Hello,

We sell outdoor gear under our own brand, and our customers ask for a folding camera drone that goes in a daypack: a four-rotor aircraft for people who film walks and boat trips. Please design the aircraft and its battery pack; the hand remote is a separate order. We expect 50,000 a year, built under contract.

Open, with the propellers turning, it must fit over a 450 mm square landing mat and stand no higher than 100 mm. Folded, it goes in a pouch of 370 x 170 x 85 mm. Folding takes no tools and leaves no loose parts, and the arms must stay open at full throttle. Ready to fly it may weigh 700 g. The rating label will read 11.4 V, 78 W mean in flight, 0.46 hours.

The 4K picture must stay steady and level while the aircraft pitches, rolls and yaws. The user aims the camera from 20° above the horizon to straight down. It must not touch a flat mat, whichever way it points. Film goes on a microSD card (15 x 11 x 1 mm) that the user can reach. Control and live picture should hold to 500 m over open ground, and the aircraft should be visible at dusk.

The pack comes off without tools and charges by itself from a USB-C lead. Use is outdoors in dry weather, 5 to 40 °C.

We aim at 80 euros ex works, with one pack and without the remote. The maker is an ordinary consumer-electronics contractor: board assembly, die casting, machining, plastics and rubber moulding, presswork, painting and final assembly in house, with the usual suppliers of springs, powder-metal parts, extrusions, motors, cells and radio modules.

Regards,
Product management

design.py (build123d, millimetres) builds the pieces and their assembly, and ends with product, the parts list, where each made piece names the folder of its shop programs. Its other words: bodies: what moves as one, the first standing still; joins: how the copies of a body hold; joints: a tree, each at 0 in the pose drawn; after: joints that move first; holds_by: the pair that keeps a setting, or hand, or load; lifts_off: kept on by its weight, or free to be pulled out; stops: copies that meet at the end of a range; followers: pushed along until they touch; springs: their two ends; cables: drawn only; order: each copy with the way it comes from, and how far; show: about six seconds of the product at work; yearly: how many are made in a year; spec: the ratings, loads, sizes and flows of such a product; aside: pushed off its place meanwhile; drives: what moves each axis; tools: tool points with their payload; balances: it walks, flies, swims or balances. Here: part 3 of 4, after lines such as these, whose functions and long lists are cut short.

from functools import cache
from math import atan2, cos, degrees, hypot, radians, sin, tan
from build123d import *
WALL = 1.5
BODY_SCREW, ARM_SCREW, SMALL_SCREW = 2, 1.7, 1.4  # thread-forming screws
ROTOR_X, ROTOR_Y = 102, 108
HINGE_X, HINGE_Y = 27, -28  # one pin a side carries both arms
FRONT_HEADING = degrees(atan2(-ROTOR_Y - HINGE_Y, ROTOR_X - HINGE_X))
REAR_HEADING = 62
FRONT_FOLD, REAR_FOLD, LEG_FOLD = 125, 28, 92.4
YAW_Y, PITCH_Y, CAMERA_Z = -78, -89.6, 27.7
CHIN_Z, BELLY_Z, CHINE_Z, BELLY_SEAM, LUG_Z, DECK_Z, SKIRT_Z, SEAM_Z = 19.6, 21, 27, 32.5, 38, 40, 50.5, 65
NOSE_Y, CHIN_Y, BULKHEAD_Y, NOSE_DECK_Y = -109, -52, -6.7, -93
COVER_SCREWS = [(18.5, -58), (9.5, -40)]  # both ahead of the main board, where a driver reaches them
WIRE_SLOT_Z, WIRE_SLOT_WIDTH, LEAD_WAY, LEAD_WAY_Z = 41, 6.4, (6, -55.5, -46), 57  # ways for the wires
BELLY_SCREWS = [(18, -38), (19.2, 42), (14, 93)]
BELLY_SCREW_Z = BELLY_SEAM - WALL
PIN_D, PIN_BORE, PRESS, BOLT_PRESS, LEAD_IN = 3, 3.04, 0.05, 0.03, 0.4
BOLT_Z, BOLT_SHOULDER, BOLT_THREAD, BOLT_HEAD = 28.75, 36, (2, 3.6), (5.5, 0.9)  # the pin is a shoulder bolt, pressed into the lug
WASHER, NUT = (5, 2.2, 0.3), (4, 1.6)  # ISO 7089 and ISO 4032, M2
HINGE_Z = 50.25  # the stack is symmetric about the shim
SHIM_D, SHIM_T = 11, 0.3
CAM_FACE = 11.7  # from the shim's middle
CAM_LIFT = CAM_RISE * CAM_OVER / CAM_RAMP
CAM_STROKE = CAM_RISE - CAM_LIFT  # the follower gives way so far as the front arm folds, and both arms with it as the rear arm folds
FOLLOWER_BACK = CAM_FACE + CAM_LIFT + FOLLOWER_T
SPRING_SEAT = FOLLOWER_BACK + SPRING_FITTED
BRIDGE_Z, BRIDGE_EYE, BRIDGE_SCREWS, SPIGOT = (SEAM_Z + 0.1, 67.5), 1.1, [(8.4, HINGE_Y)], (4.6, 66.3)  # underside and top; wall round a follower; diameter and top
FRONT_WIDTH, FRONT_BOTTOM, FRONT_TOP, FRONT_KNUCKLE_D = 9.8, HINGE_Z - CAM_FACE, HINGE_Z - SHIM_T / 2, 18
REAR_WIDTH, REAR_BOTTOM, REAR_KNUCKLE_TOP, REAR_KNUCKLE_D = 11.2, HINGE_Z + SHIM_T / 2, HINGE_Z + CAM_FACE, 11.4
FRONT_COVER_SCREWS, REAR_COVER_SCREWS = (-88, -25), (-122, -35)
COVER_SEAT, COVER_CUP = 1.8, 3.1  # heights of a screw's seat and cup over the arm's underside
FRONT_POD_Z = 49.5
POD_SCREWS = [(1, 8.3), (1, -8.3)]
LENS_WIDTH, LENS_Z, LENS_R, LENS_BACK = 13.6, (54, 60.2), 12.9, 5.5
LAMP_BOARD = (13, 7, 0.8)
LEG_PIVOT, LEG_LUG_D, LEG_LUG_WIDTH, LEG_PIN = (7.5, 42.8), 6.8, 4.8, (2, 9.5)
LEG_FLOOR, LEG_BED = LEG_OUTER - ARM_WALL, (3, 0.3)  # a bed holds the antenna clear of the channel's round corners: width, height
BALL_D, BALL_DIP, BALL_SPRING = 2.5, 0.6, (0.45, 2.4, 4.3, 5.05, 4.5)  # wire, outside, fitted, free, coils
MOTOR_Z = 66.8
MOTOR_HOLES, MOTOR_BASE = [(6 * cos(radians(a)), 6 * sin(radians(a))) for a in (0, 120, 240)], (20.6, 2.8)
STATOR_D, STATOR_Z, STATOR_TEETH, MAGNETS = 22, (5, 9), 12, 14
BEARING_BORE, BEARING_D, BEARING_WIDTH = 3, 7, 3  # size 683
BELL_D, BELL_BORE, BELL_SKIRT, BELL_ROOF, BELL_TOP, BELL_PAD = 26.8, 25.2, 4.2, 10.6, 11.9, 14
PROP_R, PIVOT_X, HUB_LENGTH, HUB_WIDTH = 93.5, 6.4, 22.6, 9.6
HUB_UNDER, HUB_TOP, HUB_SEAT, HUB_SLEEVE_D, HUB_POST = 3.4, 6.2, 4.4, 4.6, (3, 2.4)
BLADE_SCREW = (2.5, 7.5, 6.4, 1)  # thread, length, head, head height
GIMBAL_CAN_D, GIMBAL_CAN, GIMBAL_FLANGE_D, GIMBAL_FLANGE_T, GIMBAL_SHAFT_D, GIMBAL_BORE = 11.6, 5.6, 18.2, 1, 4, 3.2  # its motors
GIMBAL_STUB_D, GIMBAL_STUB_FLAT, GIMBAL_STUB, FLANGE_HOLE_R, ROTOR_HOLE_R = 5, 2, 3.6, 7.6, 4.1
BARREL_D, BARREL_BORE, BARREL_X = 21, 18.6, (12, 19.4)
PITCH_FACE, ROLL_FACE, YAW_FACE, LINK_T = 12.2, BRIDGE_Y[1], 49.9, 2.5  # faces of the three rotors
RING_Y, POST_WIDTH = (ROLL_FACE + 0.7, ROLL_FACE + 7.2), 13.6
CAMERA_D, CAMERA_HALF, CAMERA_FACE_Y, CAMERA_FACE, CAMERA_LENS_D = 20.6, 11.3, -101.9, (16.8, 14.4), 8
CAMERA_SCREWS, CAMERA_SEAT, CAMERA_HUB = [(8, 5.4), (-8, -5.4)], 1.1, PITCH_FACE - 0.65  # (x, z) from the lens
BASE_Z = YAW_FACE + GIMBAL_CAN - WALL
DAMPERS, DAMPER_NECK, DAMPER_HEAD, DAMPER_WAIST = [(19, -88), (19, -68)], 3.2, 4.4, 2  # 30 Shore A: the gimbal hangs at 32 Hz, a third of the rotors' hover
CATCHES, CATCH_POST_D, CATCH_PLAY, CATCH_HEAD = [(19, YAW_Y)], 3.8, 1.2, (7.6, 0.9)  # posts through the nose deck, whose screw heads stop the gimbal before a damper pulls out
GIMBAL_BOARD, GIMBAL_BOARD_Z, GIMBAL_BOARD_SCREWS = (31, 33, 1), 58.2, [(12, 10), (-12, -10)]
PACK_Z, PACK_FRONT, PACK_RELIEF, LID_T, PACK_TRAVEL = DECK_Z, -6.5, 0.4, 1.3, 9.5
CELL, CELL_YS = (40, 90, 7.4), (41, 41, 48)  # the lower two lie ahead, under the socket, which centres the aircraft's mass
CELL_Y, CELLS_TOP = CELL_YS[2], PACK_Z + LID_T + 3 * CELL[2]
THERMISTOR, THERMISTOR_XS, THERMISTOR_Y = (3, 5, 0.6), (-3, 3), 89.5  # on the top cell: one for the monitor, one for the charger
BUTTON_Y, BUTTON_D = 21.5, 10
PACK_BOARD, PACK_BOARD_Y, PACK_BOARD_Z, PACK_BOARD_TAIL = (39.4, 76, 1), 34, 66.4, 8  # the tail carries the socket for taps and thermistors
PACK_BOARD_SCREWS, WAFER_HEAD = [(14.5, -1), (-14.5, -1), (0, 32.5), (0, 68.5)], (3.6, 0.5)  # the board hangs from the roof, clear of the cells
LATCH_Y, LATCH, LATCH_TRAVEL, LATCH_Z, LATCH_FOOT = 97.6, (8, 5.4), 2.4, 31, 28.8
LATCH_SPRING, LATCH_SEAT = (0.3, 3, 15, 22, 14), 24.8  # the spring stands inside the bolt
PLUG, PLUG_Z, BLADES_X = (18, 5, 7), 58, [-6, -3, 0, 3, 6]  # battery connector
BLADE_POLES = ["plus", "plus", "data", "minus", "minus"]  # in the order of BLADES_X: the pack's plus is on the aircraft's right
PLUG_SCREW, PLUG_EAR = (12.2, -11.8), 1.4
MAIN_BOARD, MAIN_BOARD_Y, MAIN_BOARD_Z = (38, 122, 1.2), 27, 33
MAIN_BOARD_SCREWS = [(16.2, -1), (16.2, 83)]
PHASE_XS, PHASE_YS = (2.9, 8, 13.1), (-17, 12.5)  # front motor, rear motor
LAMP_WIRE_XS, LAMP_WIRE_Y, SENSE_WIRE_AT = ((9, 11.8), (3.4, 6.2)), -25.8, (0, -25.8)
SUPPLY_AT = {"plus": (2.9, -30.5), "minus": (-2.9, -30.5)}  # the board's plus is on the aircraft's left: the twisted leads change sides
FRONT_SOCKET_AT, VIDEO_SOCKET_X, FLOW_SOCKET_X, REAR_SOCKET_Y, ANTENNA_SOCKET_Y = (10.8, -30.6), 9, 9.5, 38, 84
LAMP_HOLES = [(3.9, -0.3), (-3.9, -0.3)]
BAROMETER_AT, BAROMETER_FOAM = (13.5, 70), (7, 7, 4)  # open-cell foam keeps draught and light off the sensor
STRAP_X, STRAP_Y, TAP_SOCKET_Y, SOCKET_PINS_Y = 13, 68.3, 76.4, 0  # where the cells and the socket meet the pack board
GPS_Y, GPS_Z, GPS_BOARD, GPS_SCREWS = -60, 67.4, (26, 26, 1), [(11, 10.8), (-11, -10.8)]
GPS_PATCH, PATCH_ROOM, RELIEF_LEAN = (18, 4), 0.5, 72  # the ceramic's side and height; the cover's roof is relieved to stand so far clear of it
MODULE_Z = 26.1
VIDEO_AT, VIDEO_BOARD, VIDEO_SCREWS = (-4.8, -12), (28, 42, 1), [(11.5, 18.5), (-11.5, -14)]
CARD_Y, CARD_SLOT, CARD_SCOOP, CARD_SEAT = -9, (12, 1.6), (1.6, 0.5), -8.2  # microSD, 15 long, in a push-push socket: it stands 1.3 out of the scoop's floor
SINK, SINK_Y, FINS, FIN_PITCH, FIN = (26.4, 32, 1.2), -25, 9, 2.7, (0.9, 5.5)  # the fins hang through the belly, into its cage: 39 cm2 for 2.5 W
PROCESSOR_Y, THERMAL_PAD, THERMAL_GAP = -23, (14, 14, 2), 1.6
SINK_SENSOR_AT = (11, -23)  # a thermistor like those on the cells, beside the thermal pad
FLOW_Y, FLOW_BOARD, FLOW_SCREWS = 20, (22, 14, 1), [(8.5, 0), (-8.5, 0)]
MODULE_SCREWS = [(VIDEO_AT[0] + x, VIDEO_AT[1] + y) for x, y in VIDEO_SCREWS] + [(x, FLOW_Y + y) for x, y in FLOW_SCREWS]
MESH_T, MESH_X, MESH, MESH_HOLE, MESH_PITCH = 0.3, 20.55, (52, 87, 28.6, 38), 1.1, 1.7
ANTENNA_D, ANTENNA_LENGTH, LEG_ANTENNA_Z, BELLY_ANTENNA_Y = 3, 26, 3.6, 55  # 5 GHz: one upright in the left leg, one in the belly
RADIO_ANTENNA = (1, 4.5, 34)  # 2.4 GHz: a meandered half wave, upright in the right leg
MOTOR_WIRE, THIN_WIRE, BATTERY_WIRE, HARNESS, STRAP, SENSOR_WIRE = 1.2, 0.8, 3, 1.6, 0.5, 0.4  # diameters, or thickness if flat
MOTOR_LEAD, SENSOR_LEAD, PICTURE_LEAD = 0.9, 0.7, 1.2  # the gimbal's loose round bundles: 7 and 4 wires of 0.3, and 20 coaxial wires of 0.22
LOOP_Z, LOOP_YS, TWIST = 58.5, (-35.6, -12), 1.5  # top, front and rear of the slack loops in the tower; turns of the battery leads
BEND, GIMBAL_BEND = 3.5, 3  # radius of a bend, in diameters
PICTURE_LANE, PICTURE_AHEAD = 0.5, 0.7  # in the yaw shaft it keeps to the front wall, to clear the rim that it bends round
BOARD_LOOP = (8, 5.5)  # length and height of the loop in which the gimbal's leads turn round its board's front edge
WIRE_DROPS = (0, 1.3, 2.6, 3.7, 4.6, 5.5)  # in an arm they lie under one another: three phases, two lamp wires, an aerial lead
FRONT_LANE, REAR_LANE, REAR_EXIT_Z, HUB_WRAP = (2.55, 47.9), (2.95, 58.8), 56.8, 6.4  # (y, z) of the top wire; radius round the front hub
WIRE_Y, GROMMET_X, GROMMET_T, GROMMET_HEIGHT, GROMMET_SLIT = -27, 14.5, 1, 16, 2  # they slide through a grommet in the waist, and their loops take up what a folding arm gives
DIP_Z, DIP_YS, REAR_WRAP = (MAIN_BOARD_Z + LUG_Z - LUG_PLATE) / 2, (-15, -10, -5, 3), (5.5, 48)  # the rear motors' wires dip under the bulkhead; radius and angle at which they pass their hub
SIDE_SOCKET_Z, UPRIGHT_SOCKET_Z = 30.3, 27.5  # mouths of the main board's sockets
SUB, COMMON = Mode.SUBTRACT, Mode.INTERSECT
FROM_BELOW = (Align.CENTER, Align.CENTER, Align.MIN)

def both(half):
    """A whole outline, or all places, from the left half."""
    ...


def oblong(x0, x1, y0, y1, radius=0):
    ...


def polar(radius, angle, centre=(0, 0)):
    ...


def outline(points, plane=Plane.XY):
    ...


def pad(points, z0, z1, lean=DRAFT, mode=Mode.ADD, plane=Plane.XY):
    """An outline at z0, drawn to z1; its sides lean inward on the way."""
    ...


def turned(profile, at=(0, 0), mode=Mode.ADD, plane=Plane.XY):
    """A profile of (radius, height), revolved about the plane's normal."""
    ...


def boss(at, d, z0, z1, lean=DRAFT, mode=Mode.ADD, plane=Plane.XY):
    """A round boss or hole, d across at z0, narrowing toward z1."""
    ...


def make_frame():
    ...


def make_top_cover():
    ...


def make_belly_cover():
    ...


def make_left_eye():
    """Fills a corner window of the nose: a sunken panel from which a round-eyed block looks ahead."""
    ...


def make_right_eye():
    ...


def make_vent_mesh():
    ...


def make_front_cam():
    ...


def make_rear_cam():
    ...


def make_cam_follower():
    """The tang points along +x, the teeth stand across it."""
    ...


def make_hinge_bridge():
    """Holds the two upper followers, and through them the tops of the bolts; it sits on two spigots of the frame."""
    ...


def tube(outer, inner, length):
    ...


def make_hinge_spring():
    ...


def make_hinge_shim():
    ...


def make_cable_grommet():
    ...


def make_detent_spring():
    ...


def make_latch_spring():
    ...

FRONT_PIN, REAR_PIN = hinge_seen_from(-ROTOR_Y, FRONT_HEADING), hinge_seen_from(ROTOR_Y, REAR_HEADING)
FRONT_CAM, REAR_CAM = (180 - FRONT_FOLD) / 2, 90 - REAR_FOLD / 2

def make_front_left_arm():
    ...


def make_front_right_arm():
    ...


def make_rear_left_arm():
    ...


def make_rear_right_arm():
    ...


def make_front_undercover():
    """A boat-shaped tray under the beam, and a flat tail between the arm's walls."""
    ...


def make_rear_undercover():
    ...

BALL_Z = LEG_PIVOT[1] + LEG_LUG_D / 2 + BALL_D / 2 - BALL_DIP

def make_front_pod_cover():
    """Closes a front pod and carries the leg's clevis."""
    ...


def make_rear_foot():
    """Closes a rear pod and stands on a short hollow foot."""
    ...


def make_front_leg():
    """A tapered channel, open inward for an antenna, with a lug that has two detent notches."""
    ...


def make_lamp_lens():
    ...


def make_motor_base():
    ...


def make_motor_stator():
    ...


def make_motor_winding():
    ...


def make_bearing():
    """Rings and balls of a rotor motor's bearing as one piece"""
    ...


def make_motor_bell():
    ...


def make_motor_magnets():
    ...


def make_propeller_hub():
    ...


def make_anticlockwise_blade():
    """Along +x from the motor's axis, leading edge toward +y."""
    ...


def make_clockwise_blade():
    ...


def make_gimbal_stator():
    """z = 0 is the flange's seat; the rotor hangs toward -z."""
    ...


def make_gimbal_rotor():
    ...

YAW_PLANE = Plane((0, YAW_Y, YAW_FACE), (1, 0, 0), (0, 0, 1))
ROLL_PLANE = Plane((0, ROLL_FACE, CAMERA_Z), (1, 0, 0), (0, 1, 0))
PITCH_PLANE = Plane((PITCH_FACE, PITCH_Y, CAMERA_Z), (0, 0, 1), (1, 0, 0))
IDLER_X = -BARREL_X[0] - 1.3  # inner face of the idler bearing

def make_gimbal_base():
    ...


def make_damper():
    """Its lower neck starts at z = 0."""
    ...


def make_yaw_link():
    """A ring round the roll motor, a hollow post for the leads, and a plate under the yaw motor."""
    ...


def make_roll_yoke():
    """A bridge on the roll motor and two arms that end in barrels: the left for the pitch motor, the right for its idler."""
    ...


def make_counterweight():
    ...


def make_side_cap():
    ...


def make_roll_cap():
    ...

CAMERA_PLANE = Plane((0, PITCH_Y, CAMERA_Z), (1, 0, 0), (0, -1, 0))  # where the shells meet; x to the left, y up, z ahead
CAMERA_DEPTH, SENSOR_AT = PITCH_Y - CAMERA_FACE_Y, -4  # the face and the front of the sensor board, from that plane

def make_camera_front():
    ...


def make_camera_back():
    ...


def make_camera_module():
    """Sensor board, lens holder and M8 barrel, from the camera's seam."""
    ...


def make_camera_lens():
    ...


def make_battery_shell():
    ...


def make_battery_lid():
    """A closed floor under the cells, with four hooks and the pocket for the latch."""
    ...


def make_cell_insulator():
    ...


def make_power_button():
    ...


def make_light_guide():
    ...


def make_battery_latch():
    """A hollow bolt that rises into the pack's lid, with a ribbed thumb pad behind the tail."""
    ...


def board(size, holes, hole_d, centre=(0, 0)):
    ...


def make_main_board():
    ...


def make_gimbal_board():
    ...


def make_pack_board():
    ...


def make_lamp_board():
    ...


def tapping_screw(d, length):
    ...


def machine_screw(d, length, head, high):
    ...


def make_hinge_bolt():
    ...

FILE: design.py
def make_hinge_nut():
    with BuildPart() as nut:
        with BuildSketch():
            RegularPolygon(NUT[0] / 2, 6, major_radius=False)
            Circle(BOLT_THREAD[0] / 2, mode=SUB)
        extrude(amount=NUT[1])
    return nut.part


def dowel(d, length):
    with BuildPart() as pin:
        Cylinder(d / 2, length, align=FROM_BELOW)
        chamfer(pin.edges().filter_by(GeomType.CIRCLE), d / 10)
    return pin.part


def slab(size):
    with BuildPart() as block:
        Box(*size, align=FROM_BELOW)
    return block.part


def make_ball():
    with BuildPart() as ball:
        Sphere(BALL_D / 2)
    return ball.part


def make_cell():
    with BuildPart() as cell:
        Box(*CELL, align=FROM_BELOW)
        fillet(cell.edges().filter_by(Axis.Y), 1.5)
    return cell.part

def make_gps_module():
    half = GPS_PATCH[0] / 2
    with BuildPart() as module:
        add(board(GPS_BOARD, GPS_SCREWS, 2))
        pad(oblong(-half, half, -half, half, 2), GPS_BOARD[2], GPS_BOARD[2] + GPS_PATCH[1], 0)  # ceramic patch
        pad(oblong(-8, 8, -8, 8), 0, -2, 0)  # shield can
    return module.part


def make_video_module():
    (x, y), top = VIDEO_AT, VIDEO_BOARD[2]
    with BuildPart() as module:
        add(board(VIDEO_BOARD, VIDEO_SCREWS, 2))
        pad(oblong(-x - 7, -x + 7, PROCESSOR_Y - y - 7, PROCESSOR_Y - y + 7), 0, CHIN_Z + WALL + SINK[2] + THERMAL_GAP - MODULE_Z, 0)  # video processor
        pad(oblong(-15.9, CARD_SEAT - x + 1, CARD_Y - y - 7, CARD_Y - y + 7), top, top + 1.8, 0)  # microSD socket
        pad(oblong(-15.9, CARD_SEAT - x, CARD_Y - y - 5.7, CARD_Y - y + 5.7), top + 0.3, top + 1.4, 0, SUB)
        pad(oblong(-6, 9, -15, -5), top, top + 1.8, 0)  # radio under its can
    return module.part


def make_flow_module():
    with BuildPart() as module:
        add(board(FLOW_BOARD, FLOW_SCREWS, 2))
        pad(oblong(-4, 4, -4, 4), 0, -2, 0)
        boss((0, 0), 6, -2, BELLY_Z + 0.3 - MODULE_Z, 0)
    return module.part


def sink_section():
    """The base lies above y = 0, the fins hang below it."""
    (w, _, base), (t, high) = SINK, FIN
    fins = [((k - (FINS - 1) / 2) * FIN_PITCH + dx, y) for k in range(FINS) for dx, y in ((-t / 2, 0), (-t / 2, -high), (t / 2, -high), (t / 2, 0))]
    return [(w / 2, 0), (w / 2, base), (-w / 2, base), (-w / 2, 0), *fins]


def make_heat_sink():
    with BuildPart() as sink:
        extrude(outline(sink_section()), SINK[1] / 2, both=True)
    return sink.part


def make_battery_plug():
    """Five blades in a block with two ears that lie on the nose deck; y = 0 is the bulkhead's rear face."""
    (w, d, h), (x, y) = PLUG, PLUG_SCREW
    with BuildPart() as plug:
        pad(oblong(-w / 2, w / 2, -d, -0.3), 0, h, 0)
        pad(oblong(-x - 2.2, x + 2.2, y - BULKHEAD_Y - 2.2, y - BULKHEAD_Y + 2.2, 2), h, h + PLUG_EAR, 0)
        for at in both([(x, y - BULKHEAD_Y)]):
            boss(at, 2, h, h + PLUG_EAR, 0, SUB)
        for blade in BLADES_X:
            pad(oblong(blade - 0.4, blade + 0.4, -1, 6.5), 1.5, h - 1.5, 0)
    return plug.part


def make_battery_socket():
    with BuildPart() as socket:
        pad(oblong(-PLUG[0] / 2, PLUG[0] / 2, 2, 8.2), 0, PACK_BOARD_Z - PLUG_Z, 0)
        for x in BLADES_X:
            pad(oblong(x - 0.4, x + 0.4, 1, 7), 1.3, PLUG[2] - 1.3, 0, SUB)
    return socket.part


TACT_SWITCH_W = 6  # body, both ways
TACT_SWITCH_H = 4.3  # height of the button's top over the board
TACT_SWITCH_HB = 3.5  # height of the body over the board
TACT_SWITCH_BUTTON = 3.5  # button diameter
TACT_SWITCH_RIM = 4.3  # height of the button's round part; below H if a square head for a cap stands on it
TACT_SWITCH_SQ = 0.0  # side of the square head, 0 if none
TACT_SWITCH_PX = 8  # terminals apart along x, middle of hole or pad
TACT_SWITCH_PY = 4.5  # terminals apart along y
TACT_SWITCH_LEG = 0.7  # terminal width
TACT_SWITCH_PIN = 0  # terminal length below the board's top, 0 for surface mount
TACT_SWITCH_SPAN = 9  # width over the terminals


def make_tact_switch_body():
    side, pin = TACT_SWITCH_W / 2, TACT_SWITCH_PX / 2
    leg = [(side - 0.3, 1), (side - 0.3, 1.3), (side + 0.7, 1.3), (side + 0.7, 0.3), (TACT_SWITCH_SPAN / 2, 0.3), (TACT_SWITCH_SPAN / 2, 0), (side + 0.4, 0), (side + 0.4, 1)]
    if TACT_SWITCH_PIN:  # kinked, so that it holds in the board until it is soldered
        leg = [(side - 0.3, 1), (side - 0.3, 1.3), (pin + 0.15, 1.3), (pin + 0.15, 0), (TACT_SWITCH_SPAN / 2, -1), (pin + 0.15, -2), (pin + 0.1, -TACT_SWITCH_PIN),
               (pin - 0.1, -TACT_SWITCH_PIN), (pin - 0.15, -2), (TACT_SWITCH_SPAN / 2 - 0.3, -1), (pin - 0.15, 0), (pin - 0.15, 1)]
    with BuildPart() as body:
        with Locations((0, 0, (TACT_SWITCH_HB - 0.4) / 2)):
            Box(TACT_SWITCH_W, TACT_SWITCH_W, TACT_SWITCH_HB - 0.4)
        with Locations((0, 0, TACT_SWITCH_HB - 0.2)):
            Box(TACT_SWITCH_W - 0.3, TACT_SWITCH_W - 0.3, 0.4)  # the steel cover
        with Locations(*[(s * 0.38 * TACT_SWITCH_W, t * 0.38 * TACT_SWITCH_W, TACT_SWITCH_HB + 0.1) for s in (-1, 1) for t in (-1, 1)]):
            Cylinder(0.07 * TACT_SWITCH_W, 0.2)  # the pegs that rivet it on
        with Locations((0, 0, TACT_SWITCH_HB)):
            Cylinder(TACT_SWITCH_BUTTON / 2 + 0.1, 2.6, mode=Mode.SUBTRACT)
        for y in (-TACT_SWITCH_PY / 2, TACT_SWITCH_PY / 2):
            with BuildSketch(Plane.XZ.offset(y)):
                with BuildLine():
                    Polyline(*leg, close=True)
                make_face()
                mirror(about=Plane.YZ)
            extrude(amount=TACT_SWITCH_LEG / 2, both=True)
    return body.part


def make_tact_switch_button():
    with BuildPart() as button:
        with Locations((0, 0, TACT_SWITCH_HB - 0.8)):
            Cylinder(TACT_SWITCH_BUTTON / 2, TACT_SWITCH_RIM - TACT_SWITCH_HB + 0.8, align=(Align.CENTER, Align.CENTER, Align.MIN))
        chamfer(button.faces().sort_by(Axis.Z)[-1].edges(), 0.15)
        if TACT_SWITCH_SQ:
            with Locations((0, 0, (TACT_SWITCH_RIM + TACT_SWITCH_H) / 2)):
                Box(TACT_SWITCH_SQ, TACT_SWITCH_SQ, TACT_SWITCH_H - TACT_SWITCH_RIM)  # a cap presses onto it
    return button.part


def make_antenna():
    with BuildPart() as antenna:
        turned([(0, 0), (0.6, 0), (0.6, 11), (ANTENNA_D / 2, 13), (ANTENNA_D / 2, ANTENNA_LENGTH), (0, ANTENNA_LENGTH)])
    return antenna.part


# ======================================================================== assembly
# Corners: name, side, y of the motor, heading of the left arm, heading of the propeller, hand
CORNERS = [("front left", 1, -ROTOR_Y, FRONT_HEADING, 61, "cw"), ("front right", -1, -ROTOR_Y, FRONT_HEADING, 134.5, "ccw"),
           ("rear left", 1, ROTOR_Y, REAR_HEADING, 155, "ccw"), ("rear right", -1, ROTOR_Y, REAR_HEADING, 25.5, "cw")]
ARMS = [Pos(s * ROTOR_X, y) * Rot(0, 0, heading if s > 0 else 180 - heading) for _, s, y, heading, _, _ in CORNERS]
MOTORS = [arm * Pos(0, 0, MOTOR_Z) for arm in ARMS]
BELLS = [Pos(s * ROTOR_X, y, MOTOR_Z) * Rot(0, 0, turn) for _, s, y, _, turn, _ in CORNERS]
PROPS = [bell * Pos(0, 0, BELL_PAD) for bell in BELLS]
POD_BOTTOMS = [FRONT_POD_Z, FRONT_POD_Z, REAR_BOTTOM, REAR_BOTTOM]
PINS = [Pos(s * HINGE_X, HINGE_Y, HINGE_Z) for s in (1, -1)]
GIMBAL_MOTORS = [plane.offset(GIMBAL_CAN).location for plane in (YAW_PLANE, ROLL_PLANE, PITCH_PLANE)]
LEG_ANTENNAS = [(LEG_FLOOR - LEG_BED[1] - thick / 2, LEG_ANTENNA_Z + length) for thick, length in ((ANTENNA_D, ANTENNA_LENGTH), RADIO_ANTENNA[::2])]  # x, and z of the upper end
BELLY_ANTENNA_Z, TOP_CELL_Z = BELLY_Z + WALL + ANTENNA_D / 2, CELLS_TOP - CELL[2]
UP = Rot(180, 0, 0)  # a screw that is driven upward
HALVES = (Rot(0, 0, 0), Rot(0, 0, 180))

if __name__ == "__main__":
    body_screw, arm_screw, board_screw = tapping_screw(BODY_SCREW, 6), tapping_screw(ARM_SCREW, 6), tapping_screw(ARM_SCREW, 4.5)
    gimbal_screw, motor_screw, rotor_screw = tapping_screw(SMALL_SCREW, 4), machine_screw(2, 4, 4, 1.6), machine_screw(SMALL_SCREW, 4, 2.5, 0.8)
    blade_screw, hinge_bolt, leg_pin = machine_screw(*BLADE_SCREW), make_hinge_bolt(), dowel(*LEG_PIN)
    mesh, follower, hinge_spring, shim = make_vent_mesh(), make_cam_follower(), make_hinge_spring(), make_hinge_shim()
    front_cam, rear_cam, grommet, front_undercover, rear_undercover = make_front_cam(), make_rear_cam(), make_cable_grommet(), make_front_undercover(), make_rear_undercover()
    pod_cover, foot, leg, leg_spring, ball = make_front_pod_cover(), make_rear_foot(), make_front_leg(), make_detent_spring(), make_ball()
    lens, lamp_board, antenna = make_lamp_lens(), make_lamp_board(), make_antenna()
    base, stator, winding, bearing, bell, magnets = make_motor_base(), make_motor_stator(), make_motor_winding(), make_bearing(), make_motor_bell(), make_motor_magnets()
    hub, blade_cw, blade_ccw = make_propeller_hub(), make_clockwise_blade(), make_anticlockwise_blade()
    damper, gimbal_stator, gimbal_rotor, side_cap, cell = make_damper(), make_gimbal_stator(), make_gimbal_rotor(), make_side_cap(), make_cell()
    washer, nut, thermistor = tube(*WASHER), make_hinge_nut(), slab(THERMISTOR)
    catch_screw, wafer_screw = machine_screw(ARM_SCREW, 6, *CATCH_HEAD), machine_screw(ARM_SCREW, 4.5, *WAFER_HEAD)
    camera = CAMERA_PLANE.location
    assembly = Compound(children=[
        make_frame(),  # Frame-1
        make_top_cover(),  # Top cover-1
        make_belly_cover(),  # Belly cover-1
        make_left_eye(),  # Left eye-1
        make_right_eye(),  # Right eye-1
        *[Plane((s * (MESH_X + MESH_T), (MESH[0] + MESH[1]) / 2, (MESH[2] + MESH[3]) / 2), (0, 1, 0), (-s, 0, 0)).location * mesh for s in (1, -1)],  # Vent mesh
        *[Pos(*at, SEAM_Z - WALL) * UP * body_screw for at in both(COVER_SCREWS)],  # Cover screw
        *[Pos(*at, BELLY_SCREW_Z) * UP * body_screw for at in both(BELLY_SCREWS)],  # Belly screw
        *[pin * Pos(0, 0, BOLT_Z - HINGE_Z) * UP * hinge_bolt for pin in PINS],  # Hinge bolt
        *[Plane((s * GROMMET_X - GROMMET_T / 2, HINGE_Y, WIRE_SLOT_Z + GROMMET_HEIGHT / 2), (0, 1, 0), (1, 0, 0)).location * grommet for s in (1, -1)],  # Cable grommet
        *[pin * Pos(0, 0, -SHIM_T / 2) * shim for pin in PINS],  # Hinge shim
        *[pin * Pos(0, 0, -CAM_FACE) * Rot(0, 0, s * FRONT_CAM) * UP * front_cam for pin, s in zip(PINS, (1, -1))],  # Front cam
        *[pin * Pos(0, 0, CAM_FACE) * Rot(0, 0, s * REAR_CAM) * rear_cam for pin, s in zip(PINS, (1, -1))],  # Rear cam
        *[pin * Pos(0, 0, -CAM_FACE - CAM_LIFT) * Rot(0, 0, -90) * follower for pin in PINS],  # Cam follower
        *[pin * Pos(0, 0, CAM_FACE + CAM_LIFT) * Rot(0, 0, inward) * UP * follower for pin, inward in zip(PINS, (180, 0))],  # Cam follower
        *[pin * Pos(0, 0, -SPRING_SEAT) * hinge_spring for pin in PINS],  # Hinge spring
        make_hinge_bridge(),  # Hinge bridge-1
        *[Pos(*at, BRIDGE_Z[1]) * body_screw for at in both(BRIDGE_SCREWS)],  # Bridge screw
        *[pin * Pos(0, 0, FOLLOWER_BACK) * washer for pin in PINS],  # Hinge washer
        *[pin * Pos(0, 0, FOLLOWER_BACK + WASHER[2]) * nut for pin in PINS],  # Hinge nut
        ARMS[0] * make_front_left_arm(),  # Front left arm-1
        ARMS[1] * make_front_right_arm(),  # Front right arm-1
        ARMS[2] * make_rear_left_arm(),  # Rear left arm-1
        ARMS[3] * make_rear_right_arm(),  # Rear right arm-1
        *[arm * front_undercover for arm in ARMS[:2]],  # Front undercover
        *[arm * rear_undercover for arm in ARMS[2:]],  # Rear undercover
        *[arm * Pos(x, 0, z + COVER_SEAT) * UP * arm_screw for arm, xs, z in zip(ARMS, [FRONT_COVER_SCREWS] * 2 + [REAR_COVER_SCREWS] * 2, [FRONT_BOTTOM] * 2 + [REAR_BOTTOM] * 2) for x in xs],  # Undercover screw
        *[arm * pod_cover for arm in ARMS[:2]],  # Front pod cover
        *[arm * foot for arm in ARMS[2:]],  # Rear foot
        *[arm * Pos(*at, z) * UP * arm_screw for arm, z in zip(ARMS, POD_BOTTOMS) for at in POD_SCREWS],  # Pod screw
        *[arm * leg for arm in ARMS[:2]],  # Front leg
        *[arm * Pos(LEG_PIVOT[0], LEG_PIN[1] / 2, LEG_PIVOT[1]) * Rot(90, 0, 0) * leg_pin for arm in ARMS[:2]],  # Leg pin
        *[arm * Pos(LEG_PIVOT[0], 0, BALL_Z) * ball for arm in ARMS[:2]],  # Detent ball
        *[arm * Pos(LEG_PIVOT[0], 0, BALL_Z + BALL_D / 2) * leg_spring for arm in ARMS[:2]],  # Detent spring
        ARMS[0] * Pos(LEG_ANTENNAS[0][0], 0, LEG_ANTENNA_Z) * antenna,  # Video antenna-1
        ARMS[1] * Pos(LEG_ANTENNAS[1][0], 0, LEG_ANTENNA_Z) * slab(RADIO_ANTENNA),  # Radio antenna-1
        *[arm * lens for arm in ARMS],  # Lamp lens
        *[arm * Plane((LENS_BACK - LAMP_BOARD[2], 0, LENS_Z[0] + LAMP_BOARD[1] / 2), (0, 1, 0), (1, 0, 0)).location * lamp_board for arm in ARMS],  # Lamp board
        *[motor * base for motor in MOTORS],  # Motor base
        *[motor * stator for motor in MOTORS],  # Motor stator
        *[motor * winding for motor in MOTORS],  # Motor winding
        *[motor * Pos(0, 0, z) * bearing for motor in MOTORS for z in (0.8, 6.6)],  # Motor bearing
        *[place * bell for place in BELLS],  # Motor bell
        *[place * magnets for place in BELLS],  # Motor magnets
        *[motor * Pos(*at, -WALL) * UP * motor_screw for motor in MOTORS for at in MOTOR_HOLES],  # Motor screw
        *[prop * hub for prop in PROPS],  # Propeller hub
        *[PROPS[k] * half * blade_cw for k in (0, 3) for half in HALVES],  # Clockwise blade
        *[PROPS[k] * half * blade_ccw for k in (1, 2) for half in HALVES],  # Anticlockwise blade
        *[prop * half * Pos(PIVOT_X, 0, HUB_SEAT) * blade_screw for prop in PROPS for half in HALVES],  # Blade screw
        *[Pos(*at, BASE_Z) * damper for at in both(DAMPERS)],  # Damper
        make_gimbal_base(),  # Gimbal base-1
        *[Pos(*at, SEAM_Z + CATCH_PLAY) * catch_screw for at in both(CATCHES)],  # Catch screw
        Pos(0, YAW_Y, GIMBAL_BOARD_Z) * make_gimbal_board(),  # Gimbal board-1
        *[place * gimbal_stator for place in GIMBAL_MOTORS],  # Gimbal stator
        *[place * gimbal_rotor for place in GIMBAL_MOTORS],  # Gimbal rotor
        *[place * half * Pos(FLANGE_HOLE_R, 0, GIMBAL_FLANGE_T) * gimbal_screw for place in GIMBAL_MOTORS for half in HALVES],  # Flange screw
        *[place * half * Pos(ROTOR_HOLE_R, 0, -GIMBAL_CAN - LINK_T) * UP * rotor_screw for place in GIMBAL_MOTORS[:2] for half in HALVES],  # Link screw
        *[Pos(x, YAW_Y + y, GIMBAL_BOARD_Z + GIMBAL_BOARD[2]) * gimbal_screw for x, y in GIMBAL_BOARD_SCREWS],  # Gimbal board screw
        make_yaw_link(),  # Yaw link-1
        Plane((0, RING_Y[1], CAMERA_Z), (1, 0, 0), (0, 1, 0)).location * make_roll_cap(),  # Roll cap-1
        make_roll_yoke(),  # Roll yoke-1
        *[Plane((s * BARREL_X[1], PITCH_Y, CAMERA_Z), (0, 1, 0), (s, 0, 0)).location * side_cap for s in (1, -1)],  # Side cap
        Pos(IDLER_X, PITCH_Y, CAMERA_Z) * Rot(0, -90, 0) * make_counterweight(),  # Counterweight-1
        Pos(IDLER_X, PITCH_Y, CAMERA_Z) * Rot(0, -90, 0) * tube(BEARING_D, 4.6, BEARING_WIDTH),  # Idler outer ring-1
        Pos(IDLER_X, PITCH_Y, CAMERA_Z) * Rot(0, -90, 0) * tube(4.3, BEARING_BORE, BEARING_WIDTH),  # Idler inner ring-1
        Pos(3 - CAMERA_HALF, PITCH_Y, CAMERA_Z) * Rot(0, -90, 0) * dowel(PIN_D, 8),  # Idler pin-1
        camera * make_camera_front(),  # Camera front-1
        camera * make_camera_back(),  # Camera back-1
        camera * make_camera_module(),  # Camera module-1
        camera * make_camera_lens(),  # Camera lens-1
        *[camera * Pos(*at, -CAMERA_SEAT) * UP * gimbal_screw for at in CAMERA_SCREWS],  # Camera screw
        Pos(0, MAIN_BOARD_Y, MAIN_BOARD_Z) * Rot(0, 180, 0) * make_main_board(),  # Main board-1
        *[Pos(*at, MAIN_BOARD_Z - MAIN_BOARD[2]) * UP * body_screw for at in both(MAIN_BOARD_SCREWS)],  # Main board screw
        Pos(*BAROMETER_AT, MAIN_BOARD_Z - MAIN_BOARD[2]) * UP * slab(BAROMETER_FOAM),  # Barometer foam-1
        Pos(0, GPS_Y, GPS_Z) * make_gps_module(),  # GPS module-1
        Pos(*VIDEO_AT, MODULE_Z) * make_video_module(),  # Video module-1
        Pos(0, FLOW_Y, MODULE_Z) * make_flow_module(),  # Optical flow module-1
        *[Pos(x, GPS_Y + y, GPS_Z) * UP * board_screw for x, y in GPS_SCREWS],  # GPS screw
        *[Pos(*at, MODULE_Z + VIDEO_BOARD[2]) * board_screw for at in MODULE_SCREWS],  # Module screw
        Pos(0, SINK_Y, CHIN_Z + WALL) * Rot(90, 0, 0) * make_heat_sink(),  # Heat sink-1
        Pos(0, PROCESSOR_Y, CHIN_Z + WALL + SINK[2]) * slab(THERMAL_PAD),  # Thermal pad-1
        Pos(*SINK_SENSOR_AT, CHIN_Z + WALL + SINK[2]) * slab(THERMISTOR),  # Sink thermistor-1
        Pos(0, BELLY_ANTENNA_Y + ANTENNA_LENGTH, BELLY_ANTENNA_Z) * Rot(90, 0, 0) * antenna,  # Video antenna-2
        Pos(0, BULKHEAD_Y, PLUG_Z) * make_battery_plug(),  # Battery plug-1
        *[Pos(*at, SEAM_Z + PLUG_EAR) * arm_screw for at in both([PLUG_SCREW])],  # Plug screw
        make_battery_latch(),  # Battery latch-1
        Pos(0, LATCH_Y, LATCH_SEAT) * make_latch_spring(),  # Latch spring-1
        make_battery_shell(),  # Battery shell-1
        make_battery_lid(),  # Battery lid-1
        *[Pos(0, y, PACK_Z + LID_T + k * CELL[2]) * cell for k, y in enumerate(CELL_YS)],  # Cell
        Pos(0, CELL_Y, CELLS_TOP) * make_cell_insulator(),  # Cell insulator-1
        *[Pos(x, THERMISTOR_Y, TOP_CELL_Z) * UP * thermistor for x in THERMISTOR_XS],  # Cell thermistor
        Pos(0, PACK_BOARD_Y, PACK_BOARD_Z) * make_pack_board(),  # Pack board-1
        *[Pos(*at, PACK_BOARD_Z) * UP * wafer_screw for at in PACK_BOARD_SCREWS],  # Pack board screw
        Pos(0, BULKHEAD_Y, PLUG_Z) * make_battery_socket(),  # Battery socket-1
        Pos(0, BUTTON_Y, PACK_BOARD_Z + PACK_BOARD[2]) * make_tact_switch_body(),  # Power switch-1
        Pos(0, BUTTON_Y, PACK_BOARD_Z + PACK_BOARD[2]) * make_tact_switch_button(),  # Switch plunger-1
        Pos(0, BUTTON_Y) * make_power_button(),  # Power button-1
        make_light_guide(),  # Light guide-1
    ])


# ======================================================================== product
GREY, ARM_GREY, BLACK = "#77797b paint", "#6a6c6e plastic", "#2b2c2e plastic"
MOTOR = "brushless outrunner motor 2204, 1000 KV, 12 A, sensorless"
GIMBAL_MOTOR = "brushless gimbal motor 0903, 5 V 1 W, 25 ohm, hollow shaft, with Hall angle encoder"
CAMERA = "4K camera module, 1/3 inch CMOS, 120 degree M8 lens, with inertial sensor, 3.3 V 0.6 W"
SWITCH, SWITCH_TRAVEL = "tactile switch 6 x 6 x 4.3, surface mount, 2.6 N", 0.25
CONNECTOR = "5-blade battery connector, 50 A"
PINS_AT = [[s * HINGE_X, HINGE_Y, HINGE_Z] for s in (1, -1)]
NAMES = [corner[0] for corner in CORNERS]
X, Y, Z = [1, 0, 0], [0, 1, 0], [0, 0, 1]
LEFT, REAR, ABOVE, RIGHT, AHEAD, BELOW = X, Y, Z, [-1, 0, 0], [0, -1, 0], [0, 0, -1]


def at(place, *point):
    return [round(v, 3) for v in (place * Pos(*point)).position]


def way(place, *direction):
    return [round(b - a, 5) for a, b in zip(place.position, (place * Pos(*direction)).position)]


def copies(name, k=0, each=1):
    """The k-th set of each copies."""
    return [f"{name}-{k * each + n + 1}" for n in range(each)]


def made(name, material, finish, **words):
    return {name: {"folder": name.lower().replace(" ", "_"), "material": material, "finish": finish, **words}}


def bought(name, what, material, finish, grams, **words):
    return {name: {"bought": what, "material": material, "finish": finish, "grams": grams, **words}}


def thread(male, d, pitch, place, z0, z1):
    return {"male": male, "d": d, "pitch": pitch, "from": [*place, z0], "to": [*place, z1]}


def screws(size, *names):
    return {name: {"bought": size, "finish": "blackened steel"} for name in names}


def put(names, side, travel, **words):
    return {"put": [names] if isinstance(names, str) else names, "from": side, "travel": travel, **words}


def group(name, first, *steps):
    return {"group": name, "steps": [{"put": [first]}, *steps]}


def arm_of(k):
    return f"{NAMES[k].capitalize()} arm-1"


def cam_of(k):
    return f"{'Front' if k < 2 else 'Rear'} cam-{k % 2 + 1}"


def stack_of(k):
    """The shim, with which both arms of a side slide on their bolt."""
    return f"{NAMES[k].split()[1]} stack"


def antenna_of(k):
    return "Radio antenna-1" if k else "Video antenna-1"


def lid_of(k):
    return f"{'Front pod cover' if k < 2 else 'Rear foot'}-{k % 2 + 1}"


def undercover_of(k):
    return f"{'Front' if k < 2 else 'Rear'} undercover-{k % 2 + 1}"


def blades_of(k):
    return copies("Clockwise blade" if CORNERS[k][5] == "cw" else "Anticlockwise blade", k // 2, 2)


def stator_of(k):
    return [*copies("Motor base", k), *copies("Motor stator", k), *copies("Motor winding", k), *copies("Motor bearing", k, 2)]


def rotor_of(k):
    return [*copies("Motor bell", k), *copies("Motor magnets", k)]


def gimbal_motor(k):
    return [*copies("Gimbal stator", k), *copies("Gimbal rotor", k)]


def corner_bodies(k):
    name = NAMES[k]
    bodies = {f"{name} arm": [arm_of(k), cam_of(k), lid_of(k), undercover_of(k), *stator_of(k), *copies("Motor screw", k, 3), *copies("Lamp lens", k), *copies("Lamp board", k),
                              *copies("Pod screw", k, 2), *copies("Undercover screw", k, 2), *(copies("Leg pin", k) + copies("Detent spring", k) if k < 2 else [])],
              f"{name} rotor": [*rotor_of(k), *copies("Propeller hub", k), *copies("Blade screw", k, 2)],
              **{f"{name} blade {n + 1}": [blade] for n, blade in enumerate(blades_of(k))}}
    if k < 2:
        bodies |= {f"{name} leg": [*copies("Front leg", k), antenna_of(k)], f"{name} ball": copies("Detent ball", k),
                   f"{name} follower": copies("Cam follower", k), stack_of(k): copies("Hinge shim", k)}
    return bodies


# Rotors are turned out of each other's way before an arm is folded
FOLD_AFTER = [{"rear right rotor": 65, "rear left fold": REAR_FOLD}, {"rear left rotor": -65, "rear right fold": REAR_FOLD, "front right rotor": -15}, {"rear right rotor": 65}, {"rear left rotor": -65}]
# A blade swings freely, back to the bell and forward to the hub; the spin flings it straight
BLADE_SWING = {"ccw": [-91.3, 93.9], "cw": [-93.9, 91.3]}


def corner_joints(k):
    name, side = CORNERS[k][:2]
    arm = f"{name} arm"
    joints = [{"name": stack_of(k), "type": "slide", "on": "body", "moves": stack_of(k), "at": PINS_AT[k], "axis": BELOW, "range": [0, CAM_STROKE + 0.1]},
              {"name": f"{name} detent", "type": "slide", "on": "body", "moves": f"{name} follower", "at": PINS_AT[k], "axis": BELOW, "range": [0, 2 * CAM_STROKE + 0.1]}] if k < 2 else []
    joints += [{"name": f"{name} fold", "type": "hinge", "on": stack_of(k), "moves": arm, "at": PINS_AT[k % 2], "axis": [0, 0, side], "range": [0, FRONT_FOLD if k < 2 else REAR_FOLD],
               "after": FOLD_AFTER[k], "holds_by": [*copies("Cam follower", k), cam_of(k)]},
              {"name": f"{name} rotor", "type": "hinge", "on": arm, "moves": f"{name} rotor", "at": at(MOTORS[k], 0, 0, 0), "axis": Z},
              *[{"name": f"{name} blade {n + 1}", "type": "hinge", "on": f"{name} rotor", "moves": f"{name} blade {n + 1}", "at": at(PROPS[k] * half, PIVOT_X, 0, 0), "axis": Z,
                 "range": BLADE_SWING[CORNERS[k][5]], "holds_by": "load"} for n, half in enumerate(HALVES)]]
    if k < 2:
        joints += [{"name": f"{name} leg", "type": "hinge", "on": arm, "moves": f"{name} leg", "at": at(ARMS[k], LEG_PIVOT[0], 0, LEG_PIVOT[1]), "axis": way(ARMS[k], 0, 1, 0),
                    "range": [0, LEG_FOLD], "lifted": True, "holds_by": [*copies("Detent ball", k), *copies("Front leg", k)]},
                   {"name": f"{name} leg detent", "type": "slide", "on": arm, "moves": f"{name} ball", "at": at(ARMS[k], LEG_PIVOT[0], 0, BALL_Z), "axis": Z, "range": [0, BALL_DIP + 0.1]}]
    return joints


def corner_springs(k):
    (x, y, z), top = PINS_AT[k], BALL_Z + BALL_D / 2
    return [{"copy": f"Hinge spring-{k + 1}", "from": ["body", [x, y, z - SPRING_SEAT]], "to": [f"{NAMES[k]} follower", [x, y, z - FOLLOWER_BACK]]},
            {"copy": f"Detent spring-{k + 1}", "from": [f"{NAMES[k]} arm", at(ARMS[k], LEG_PIVOT[0], 0, top + BALL_SPRING[2])], "to": [f"{NAMES[k]} ball", at(ARMS[k], LEG_PIVOT[0], 0, top)]}]


def arm_steps(k):
    name, outward, steps = NAMES[k], way(ARMS[k], 1, 0, 0), []
    steps.append(group(f"{name} lamp", f"Lamp lens-{k + 1}", put(copies("Lamp board", k), [-v for v in outward], 8)))
    lid = lid_of(k)
    if k < 2:
        steps.append(group(f"{name} leg", f"Front leg-{k + 1}", put(antenna_of(k), [-v for v in outward], 10)))
        steps.append(group(f"{name} pod cover", lid, put(copies("Detent spring", k), BELOW, 20), put(copies("Detent ball", k), BELOW, 15),
                           put(f"@{name} leg", BELOW, 20), put(copies("Leg pin", k), way(ARMS[k], 0, 1, 0), 15)))
        lid = f"@{name} pod cover"
    steps.append(group(f"{name} arm", arm_of(k), put(cam_of(k), BELOW if k < 2 else ABOVE, 15), put(stator_of(k) + rotor_of(k), ABOVE, 15),
                       put(copies("Motor screw", k, 3), BELOW, 35), put(f"@{name} lamp", BELOW, 30),
                       put(lid, BELOW, 25), put(copies("Pod screw", k, 2), BELOW, 25), put(undercover_of(k), BELOW, 15), put(copies("Undercover screw", k, 2), BELOW, 15)))
    return steps

def cable(d, finish, *runs, bend=BEND):
    """Each run is a body and the corners on it. A run without a body is one bend that works as a joint turns: a corner and its radius."""
    corners = [(body, Vector(point[:3]), point[3] if len(point) > 3 else bend * d) for body, *points in runs for point in points]
    ways = [(b[1] - a[1]).normalized() for a, b in zip(corners, corners[1:])]
    through = [(*corners[0][:2], ways[0])]
    for k, (body, corner, radius) in enumerate(corners[1:-1]):
        reach = max(radius * tan(radians(ways[k].get_angle(ways[k + 1])) / 2), d / 2)
        through += [(body or corners[k][0], corner - ways[k] * reach, ways[k]), (body or corners[k + 2][0], corner + ways[k + 1] * reach, ways[k + 1])]
    through.append((*corners[-1][:2], ways[-1]))
    return {"d": d, "finish": f"{finish} rubber", "through": [[body, [round(v, 3) for v in point], [round(v, 4) for v in heading]] for body, point, heading in through]}


def arm_cables(k):
    """Motor and lamp wires, and in a front arm the aerial lead: along the arm, round its hub, through the waist and into a slack loop."""
    name, side, front = NAMES[k], CORNERS[k][1], k < 2
    (lane, top), (pin_x, pin_y) = (FRONT_LANE, FRONT_PIN) if front else (REAR_LANE, REAR_PIN)

    def on_arm(*points, body="arm"):
        return (body and f"{name} {body}", *[(*at(ARMS[k], x, side * y, z), *radius) for x, y, z, *radius in points])

    def in_body(*points):
        return ("body", *[(side * x, y, z) for x, y, z in points])

    def to_waist(z):
        if not front:
            low = z - top + REAR_EXIT_Z
            return on_arm((-29, lane, z), (-128, lane, z), (-142, lane, low), (pin_x + 6.5, lane, low), (*polar(*REAR_WRAP, REAR_PIN), low)), in_body((17.5, WIRE_Y, low))
        return (on_arm((-21, lane, z), (pin_x + 18, lane, z), (pin_x + 13, 1.2, z), (pin_x + 7, 1.2, z)),
                on_arm((*polar(HUB_WRAP / cos(radians(45)), 80, FRONT_PIN), z, HUB_WRAP), body=None), in_body((25, -21.1, z), (18.5, WIRE_Y, z)))

    cables = []
    for n, x in enumerate(PHASE_XS):
        z, y, pad_y = top - WIRE_DROPS[n], 1.4 * (1 - n), PHASE_YS[not front]
        if front:
            loop = [(9 - 1.4 * n, WIRE_Y, z), (9 - 1.4 * n, WIRE_Y, LOOP_Z - 1.3 * n), (x, pad_y, LOOP_Z - 1.3 * n)]
        else:
            low, lane_x, floor = z - top + REAR_EXIT_Z, (5.4, 6.8, 10.3)[n], MAIN_BOARD_Z + 4.3
            dip = zip((lane_x, x, x, x), DIP_YS, (floor, DIP_Z, DIP_Z, floor))
            loop = [(lane_x, WIRE_Y, low), (lane_x, LOOP_YS[0], low), (lane_x, LOOP_YS[0], floor), *dip, (x, pad_y, floor)]
        cables.append(cable(MOTOR_WIRE, "black", on_arm((-7.7, y, MOTOR_Z + STATOR_Z[0] - 1.3), (-7.7, y, z)), *to_waist(z), in_body(*loop, (x, pad_y, MAIN_BOARD_Z))))
    for n, ((hole_y, hole_z), x, colour) in enumerate(zip(LAMP_HOLES, LAMP_WIRE_XS[not front], ("red", "black"))):
        y, z, lamp_z = side * hole_y, top - WIRE_DROPS[3 + n], LENS_Z[0] + LAMP_BOARD[1] / 2 + hole_z  # the arms are handed, the lamp board is not: red goes to its plus
        pod = [(-2, y / 2, lamp_z), (-2, y / 2, z)] if front else [(-3, y / 2, z), (-15, y / 2, z)]
        low, lane_x, floor = z if front else z - top + REAR_EXIT_Z, min(x, 10.8), MAIN_BOARD_Z + 3.6
        cables.append(cable(THIN_WIRE, colour, on_arm((LENS_BACK - LAMP_BOARD[2], y, lamp_z), (2.5, y, lamp_z), *pod), *to_waist(z),
                            in_body((lane_x, WIRE_Y, low), (lane_x, LOOP_YS[1], low), (lane_x, LOOP_YS[1], floor), (x, LAMP_WIRE_Y, floor), (x, LAMP_WIRE_Y, MAIN_BOARD_Z))))
    if front:
        (x, fed), z, under_lug = LEG_ANTENNAS[k], top - WIRE_DROPS[5], LEG_PIVOT[1] - LEG_LUG_D / 2 - 0.5
        if k:  # the flat dipole is fed at its middle, and the lead runs up its open face
            x, fed = x - (RADIO_ANTENNA[0] + THIN_WIRE) / 2, fed - RADIO_ANTENNA[2] / 2
        landing, over_board, tail = MODULE_Z + VIDEO_BOARD[2] + THIN_WIRE / 2, MAIN_BOARD_Z + 2.4, MAIN_BOARD_Y + MAIN_BOARD[1] / 2 + 3.5
        loop = [(11, WIRE_Y, z), (11, WIRE_Y, 52), (6, -47, 52)]
        to_video = [(6, -47, landing), (6, -31, landing)]
        to_radio = [(6, -47, over_board), (7, -8, over_board), (0, 20, over_board), (0, tail, over_board), (0, tail, SIDE_SOCKET_Z - 0.6), (0, ANTENNA_SOCKET_Y, SIDE_SOCKET_Z - 0.6)]
        cables.append(cable(THIN_WIRE, "grey", on_arm((x, 0, fed), (x, 0, under_lug), body="leg"), on_arm((2, 0, under_lug), (-4, 0, z)),
                            *to_waist(z), in_body(*loop, *(to_radio if k else to_video))))
    return cables


def gimbal_lead(d, lane, stage, start, yaw_y=YAW_Y):
    """A loose bundle from its start through the hollow shafts, as far as the yaw, roll or pitch motor or the camera: stage 0 to 3. lane: its offset from the axes."""
    x, over_yaw, under_yaw = lane, GIMBAL_BOARD_Z - 0.7, YAW_FACE - GIMBAL_STUB - 2.2
    z, behind_roll, beside_pitch, flange = CAMERA_Z + lane, RING_Y[1] + 0.95, BARREL_X[1] + 0.95, GIMBAL_CAN + GIMBAL_FLANGE_T
    ahead = ROLL_FACE - GIMBAL_STUB - 2.2
    ways = [("body", (x, yaw_y, over_yaw)),
            ("yaw link", (x, yaw_y, under_yaw), (x, behind_roll, under_yaw), (x, behind_roll, CAMERA_Z)),
            ("roll yoke", (0, ahead, z), (beside_pitch, ahead, z), (beside_pitch, PITCH_Y, z)),
            ("camera", (6.4, PITCH_Y, z), (6.4, PITCH_Y - SENSOR_AT, z))]
    ends = [[(x, YAW_Y - 11, over_yaw), (x, YAW_Y - 5, YAW_FACE + flange)], [(x, behind_roll, CAMERA_Z + 8), (x, ROLL_FACE + flange, CAMERA_Z + 4)],
            [(beside_pitch, PITCH_Y + 8, z), (PITCH_FACE + flange, PITCH_Y + 4, z)], [ways[3][-1]]]
    return cable(d, "black", ("body", *start), *ways[:stage], (*ways[stage][:-1], *ends[stage]), bend=GIMBAL_BEND)


def battery_lead(pole, colour):
    """From its two blades to its pad on the main board. The pair is twisted, so that its field cancels at the compass."""
    blade = sum(x for x, name in zip(BLADES_X, BLADE_POLES) if name == pole) / 2
    start, end = Vector(0, BULKHEAD_Y - PLUG[1], PLUG_Z + 2.5), Vector(0, SUPPLY_AT[pole][1], MAIN_BOARD_Z)
    core = Edge.make_spline([start, end], [Vector(0, -1, 0), Vector(0, 0, -1)])
    count, side, close, points = 12, 1 if blade > 0 else -1, BATTERY_WIRE / 2 + 0.05, []
    for k in range(count + 1):
        share = k / count
        turn = radians(360 * TWIST * (share + share**2 * (3 - 2 * share)) / 2)  # the twist eases off toward both ends, where the pair spreads
        radius = close + (abs(blade if share < 0.5 else SUPPLY_AT[pole][0]) - close) * (2 * share - 1) ** 4
        points.append(core @ share + (Vector(1, 0, 0) * cos(turn) + (core % share).cross(Vector(1, 0, 0)) * sin(turn)) * (side * radius))
    lead = Edge.make_spline(points)
    return {"d": BATTERY_WIRE, "finish": f"{colour} rubber",
            "through": [["body", [round(v, 3) for v in lead @ (k / count)], [round(v, 4) for v in lead % (k / count)]] for k in range(count + 1)]}


def body_cables():
    (socket_x, socket_y), (data_x, data_y) = FRONT_SOCKET_AT, SENSE_WIRE_AT
    board_front, board_rear, board_top = YAW_Y - GIMBAL_BOARD[1] / 2, YAW_Y + GIMBAL_BOARD[1] / 2, GIMBAL_BOARD_Z + GIMBAL_BOARD[2]
    edge, under, landing = MODULE_Z + VIDEO_BOARD[2] / 2, GIMBAL_BOARD_Z - 0.7, MODULE_Z + VIDEO_BOARD[2] + PICTURE_LEAD / 2
    floor, video_rear, data_z = BELLY_Z + WALL + 1.2, VIDEO_AT[1] + VIDEO_BOARD[1] / 2, PLUG_Z + 1.5
    sensor_x, sensor_y, sensor_z = SINK_SENSOR_AT[0], SINK_SENSOR_AT[1] + THERMISTOR[1] / 2, CHIN_Z + WALL + SINK[2] + THERMISTOR[2] / 2

    def belly_loop(s, x, *end):
        return cable(THIN_WIRE, "white", ("body", (s * x, REAR_SOCKET_Y, UPRIGHT_SOCKET_Z), (s * x, REAR_SOCKET_Y, floor), (s * 6.5, 64, floor), (s * 13, 64, floor), (s * 13, 36, floor), *end))

    def from_board(x):
        turn, crest = board_front - BOARD_LOOP[0], under + BOARD_LOOP[1]
        return [(x, board_front + 2, board_top + 0.7), (x, board_front, board_top + 0.7), (x, board_front - BOARD_LOOP[0] / 2, crest), (x, turn, crest), (x, turn, under)]

    return [
        battery_lead("plus", "red"), battery_lead("minus", "black"),
        cable(THIN_WIRE, "white", ("body", (data_x, BULKHEAD_Y - PLUG[1], data_z), (data_x, -15, data_z), (data_x, -15, 38), (data_x, data_y, 38), (data_x, data_y, MAIN_BOARD_Z))),
        cable(HARNESS, "white", ("body", (3.5, -48.5, GPS_Z), (3.5, -48.5, 52), (socket_x, -44, SIDE_SOCKET_Z), (socket_x, socket_y - 2.5, SIDE_SOCKET_Z))),
        cable(HARNESS, "black", ("body", (0, board_rear - 1, board_top + 1.4), (-3, -46, board_top + 1.4), (-socket_x, -44, SIDE_SOCKET_Z), (-socket_x, socket_y - 2.5, SIDE_SOCKET_Z))),
        belly_loop(-1, VIDEO_SOCKET_X, (-13, 15, edge), (-13, video_rear, edge)), belly_loop(1, FLOW_SOCKET_X, (6, 32, edge), (6, FLOW_Y + FLOW_BOARD[1] / 2, edge)),
        *[cable(SENSOR_WIRE, "black", ("body", (x, sensor_y, sensor_z), (x, -16, sensor_z), (x, -13, 24.5), (x, 11, 24.5), (x, 11, SIDE_SOCKET_Z), (x, -12, SIDE_SOCKET_Z)))
          for x in (sensor_x - 0.5, sensor_x + 0.5)],
        cable(THIN_WIRE, "grey", ("body", (0, BELLY_ANTENNA_Y, BELLY_ANTENNA_Z), (0, 50, BELLY_ANTENNA_Z), (-14.5, 44, floor + 1.2), (-15.5, 15, edge), (-15.5, video_rear, edge))),
        *[gimbal_lead(d, lane, stage, from_board(lane)) for stage, (d, lane) in enumerate(((MOTOR_LEAD, -3), (MOTOR_LEAD, -1), (MOTOR_LEAD, -0.5), (SENSOR_LEAD, 0)))],
        gimbal_lead(PICTURE_LEAD, PICTURE_LANE, 3, [(0.8, -31, landing), (0.8, -45, landing), (0.8, -45, 37), (-17, -45, 37), (-17, -45, 47), (0.8, -42, 47), (0.8, -42, LOOP_Z),
                                                    (0.8, -58, LOOP_Z), (PICTURE_LANE, board_rear + 0.5, under)], YAW_Y - PICTURE_AHEAD),
    ]


def pack_cables():
    """Three cells in series, with their tabs at the tail. The straps are folded over the top cell; taps and the thermistors' wires hang in a bight."""
    top, back, mouth = PACK_BOARD_Z + PACK_BOARD[2], CELL_Y + CELL[1] / 2, TAP_SOCKET_Y + 2.5
    low, middle, high = [(y + CELL[1] / 2, PACK_Z + LID_T + (k + 0.5) * CELL[2]) for k, y in enumerate(CELL_YS)]
    turn, strap_z, tap_z, sensor_z = back + 4, top + STRAP / 2, top + 1.4, TOP_CELL_Z - THERMISTOR[2] / 2

    return [
        *[cable(STRAP, colour, ("battery", (x, y, z), (x, turn, z), (x, turn, 64.4), (x, 82, 64.4), (x, 82, 67), (x, turn - 1, 67), (x, turn - 1, 69.6), (x, 80, 69.6), (x, 74, strap_z), (x, STRAP_Y, strap_z)))
          for x, (y, z), colour in ((-STRAP_X, high, "red"), (STRAP_X, low, "black"))],
        *[cable(STRAP, "grey", ("battery", (x, *a), (x, b[0] + 2.2, a[1]), (x, b[0] + 2.2, b[1]), (x, *b))) for x, a, b in ((-STRAP_X, low, middle), (STRAP_X, middle, high))],
        *[cable(THIN_WIRE, colour, ("battery", (s * (STRAP_X - 4), *middle), (s * (STRAP_X - 4), turn + 2, middle[1]), (s * 6, turn + 2, 45), (s * 2.5, turn + 2.6, tap_z), (s * 2.5, mouth, tap_z)))
          for s, colour in ((-1, "yellow"), (1, "blue"))],
        *[cable(SENSOR_WIRE, "black", ("battery", (x + dx, THERMISTOR_Y + THERMISTOR[1] / 2, sensor_z), (x + dx, turn - 2, sensor_z), (x + dx, turn - 2, 45), (x + dx, turn + 1.5, 45),
                                       (x / 3 + dx, turn + 1.5, tap_z), (x / 3 + dx, mouth, tap_z))) for x in THERMISTOR_XS for dx in (-0.5, 0.5)],
    ]


# Rails
#   11.4 V, 48 A peak: three cells, their straps, 60 A of fuses and the protection switches on the pack board, the blade connector and two 2.5 mm2 leads.
#     A press of two seconds on the pack's button has its gauge close those switches, or open them, which cuts every drive.
#     USB-C charges the cells to 13.05 V on their own side of the switches, which stay open meanwhile; two taps balance them, two thermistors on a cell guard them.
#   5 V, 2 A: step-down converter on the main board, for gimbal, video module, GPS module and lamps.
#   3.3 V, 0.6 A: a regulator each on the main board and the gimbal board, for controllers, sensors and radio.
# Loads
#   Rotor motors, 12 A each, sensorless and without brakes: a three-phase bridge each on the main board; three 22 AWG FEP wires through the arm.
#     The radio has a stop line of its own to all four bridges.
#   Lamps, 20 mA each: one switch on the main board; two wires through the arm.
#   Gimbal motors, 0.2 A each at peak, with their Hall sensors: a driver each on the gimbal board; a bundle of seven wires each.
#     The four bundles that share the yaw shaft fill a third of its bore; they lie loose in the shafts, and twist there.
#   Gimbal board, GPS and compass, video module, optical flow module: a serial port each on the main board; a lead each with a keyed SH plug.
#     The flow module's plug, which alone carries 3.3 V, has five poles and fits no other socket.
#   Heat sink's thermistor: two wires with a two-pole plug. At 70 degrees the main board cuts the video module's 5 V while the rotors stand.
#   Antennas: coaxial leads from the left leg and the belly to the video module, and from the right leg to the main board's 20 dBm radio. The pack's gauge reports by one wire.
# A lead with several cores is one line, and a strap is given by its thickness
CABLES = [*[wire for k in range(4) for wire in arm_cables(k)], *body_cables(), *pack_cables()]

GIMBAL_SHOW = [{"gimbal yaw": 25, "gimbal roll": -25, "gimbal pitch": 20}, {"gimbal yaw": -25, "gimbal roll": 25}, {"gimbal yaw": 0, "gimbal roll": 0, "gimbal pitch": 90}]
PARKED = (108, 92, 77, 78)  # further turns that lay the propellers along their arms


def spun(turns, further=(0, 0, 0, 0)):
    return {f"{corner[0]} rotor": (360 * turns + more) * (1 if corner[5] == "ccw" else -1) for corner, more in zip(CORNERS, further)}


def folded(first, then):
    """The rear arms and the legs fold first, then the front arms."""
    return {joint: angle for side in ("left", "right")
            for joint, angle in ((f"rear {side} fold", first * REAR_FOLD), (f"front {side} leg", first * LEG_FOLD), (f"front {side} fold", then * FRONT_FOLD))}


product = {
    "name": "Folding camera quadcopter drone",
    "yearly": 50000,
    "balances": True,
    "pieces": {
        **made("Frame", "PA6-GF30", GREY), **made("Top cover", "PC-ABS", GREY), **made("Belly cover", "PC-ABS", GREY),
        **made("Left eye", "PC-ABS", "#55575a plastic"), **made("Right eye", "PC-ABS", "#55575a plastic"),
        **made("Vent mesh", "stainless steel 304", "black paint"), **made("Heat sink", "aluminium 6063-T6", "black anodised"),
        **made("Hinge bridge", "PA6-GF30", BLACK), **made("Counterweight", "steel DC01", "zinc steel"),
        **made("Front left arm", "PA6-GF30", ARM_GREY), **made("Front right arm", "PA6-GF30", ARM_GREY),
        **made("Rear left arm", "PA6-GF30", ARM_GREY), **made("Rear right arm", "PA6-GF30", ARM_GREY),
        **made("Front undercover", "PA6-GF30", ARM_GREY), **made("Rear undercover", "PA6-GF30", ARM_GREY),
        **made("Front pod cover", "PA6-GF30", ARM_GREY), **made("Rear foot", "PA6-GF30", ARM_GREY), **made("Front leg", "PA6-GF30", ARM_GREY),
        **made("Front cam", "sintered steel", "blackened steel"), **made("Rear cam", "sintered steel", "blackened steel"), **made("Cam follower", "sintered steel", "blackened steel"),
        **made("Hinge spring", "stainless steel 304", "stainless steel"), **made("Detent spring", "stainless steel 304", "stainless steel"), **made("Latch spring", "stainless steel 304", "stainless steel"),
        **made("Hinge shim", "PET", "black plastic"), **made("Cell insulator", "PET", "black plastic"), **made("Cable grommet", "rubber", "black rubber"),
        **made("Lamp lens", "PC", "clear"), **made("Light guide", "PC", "clear"),
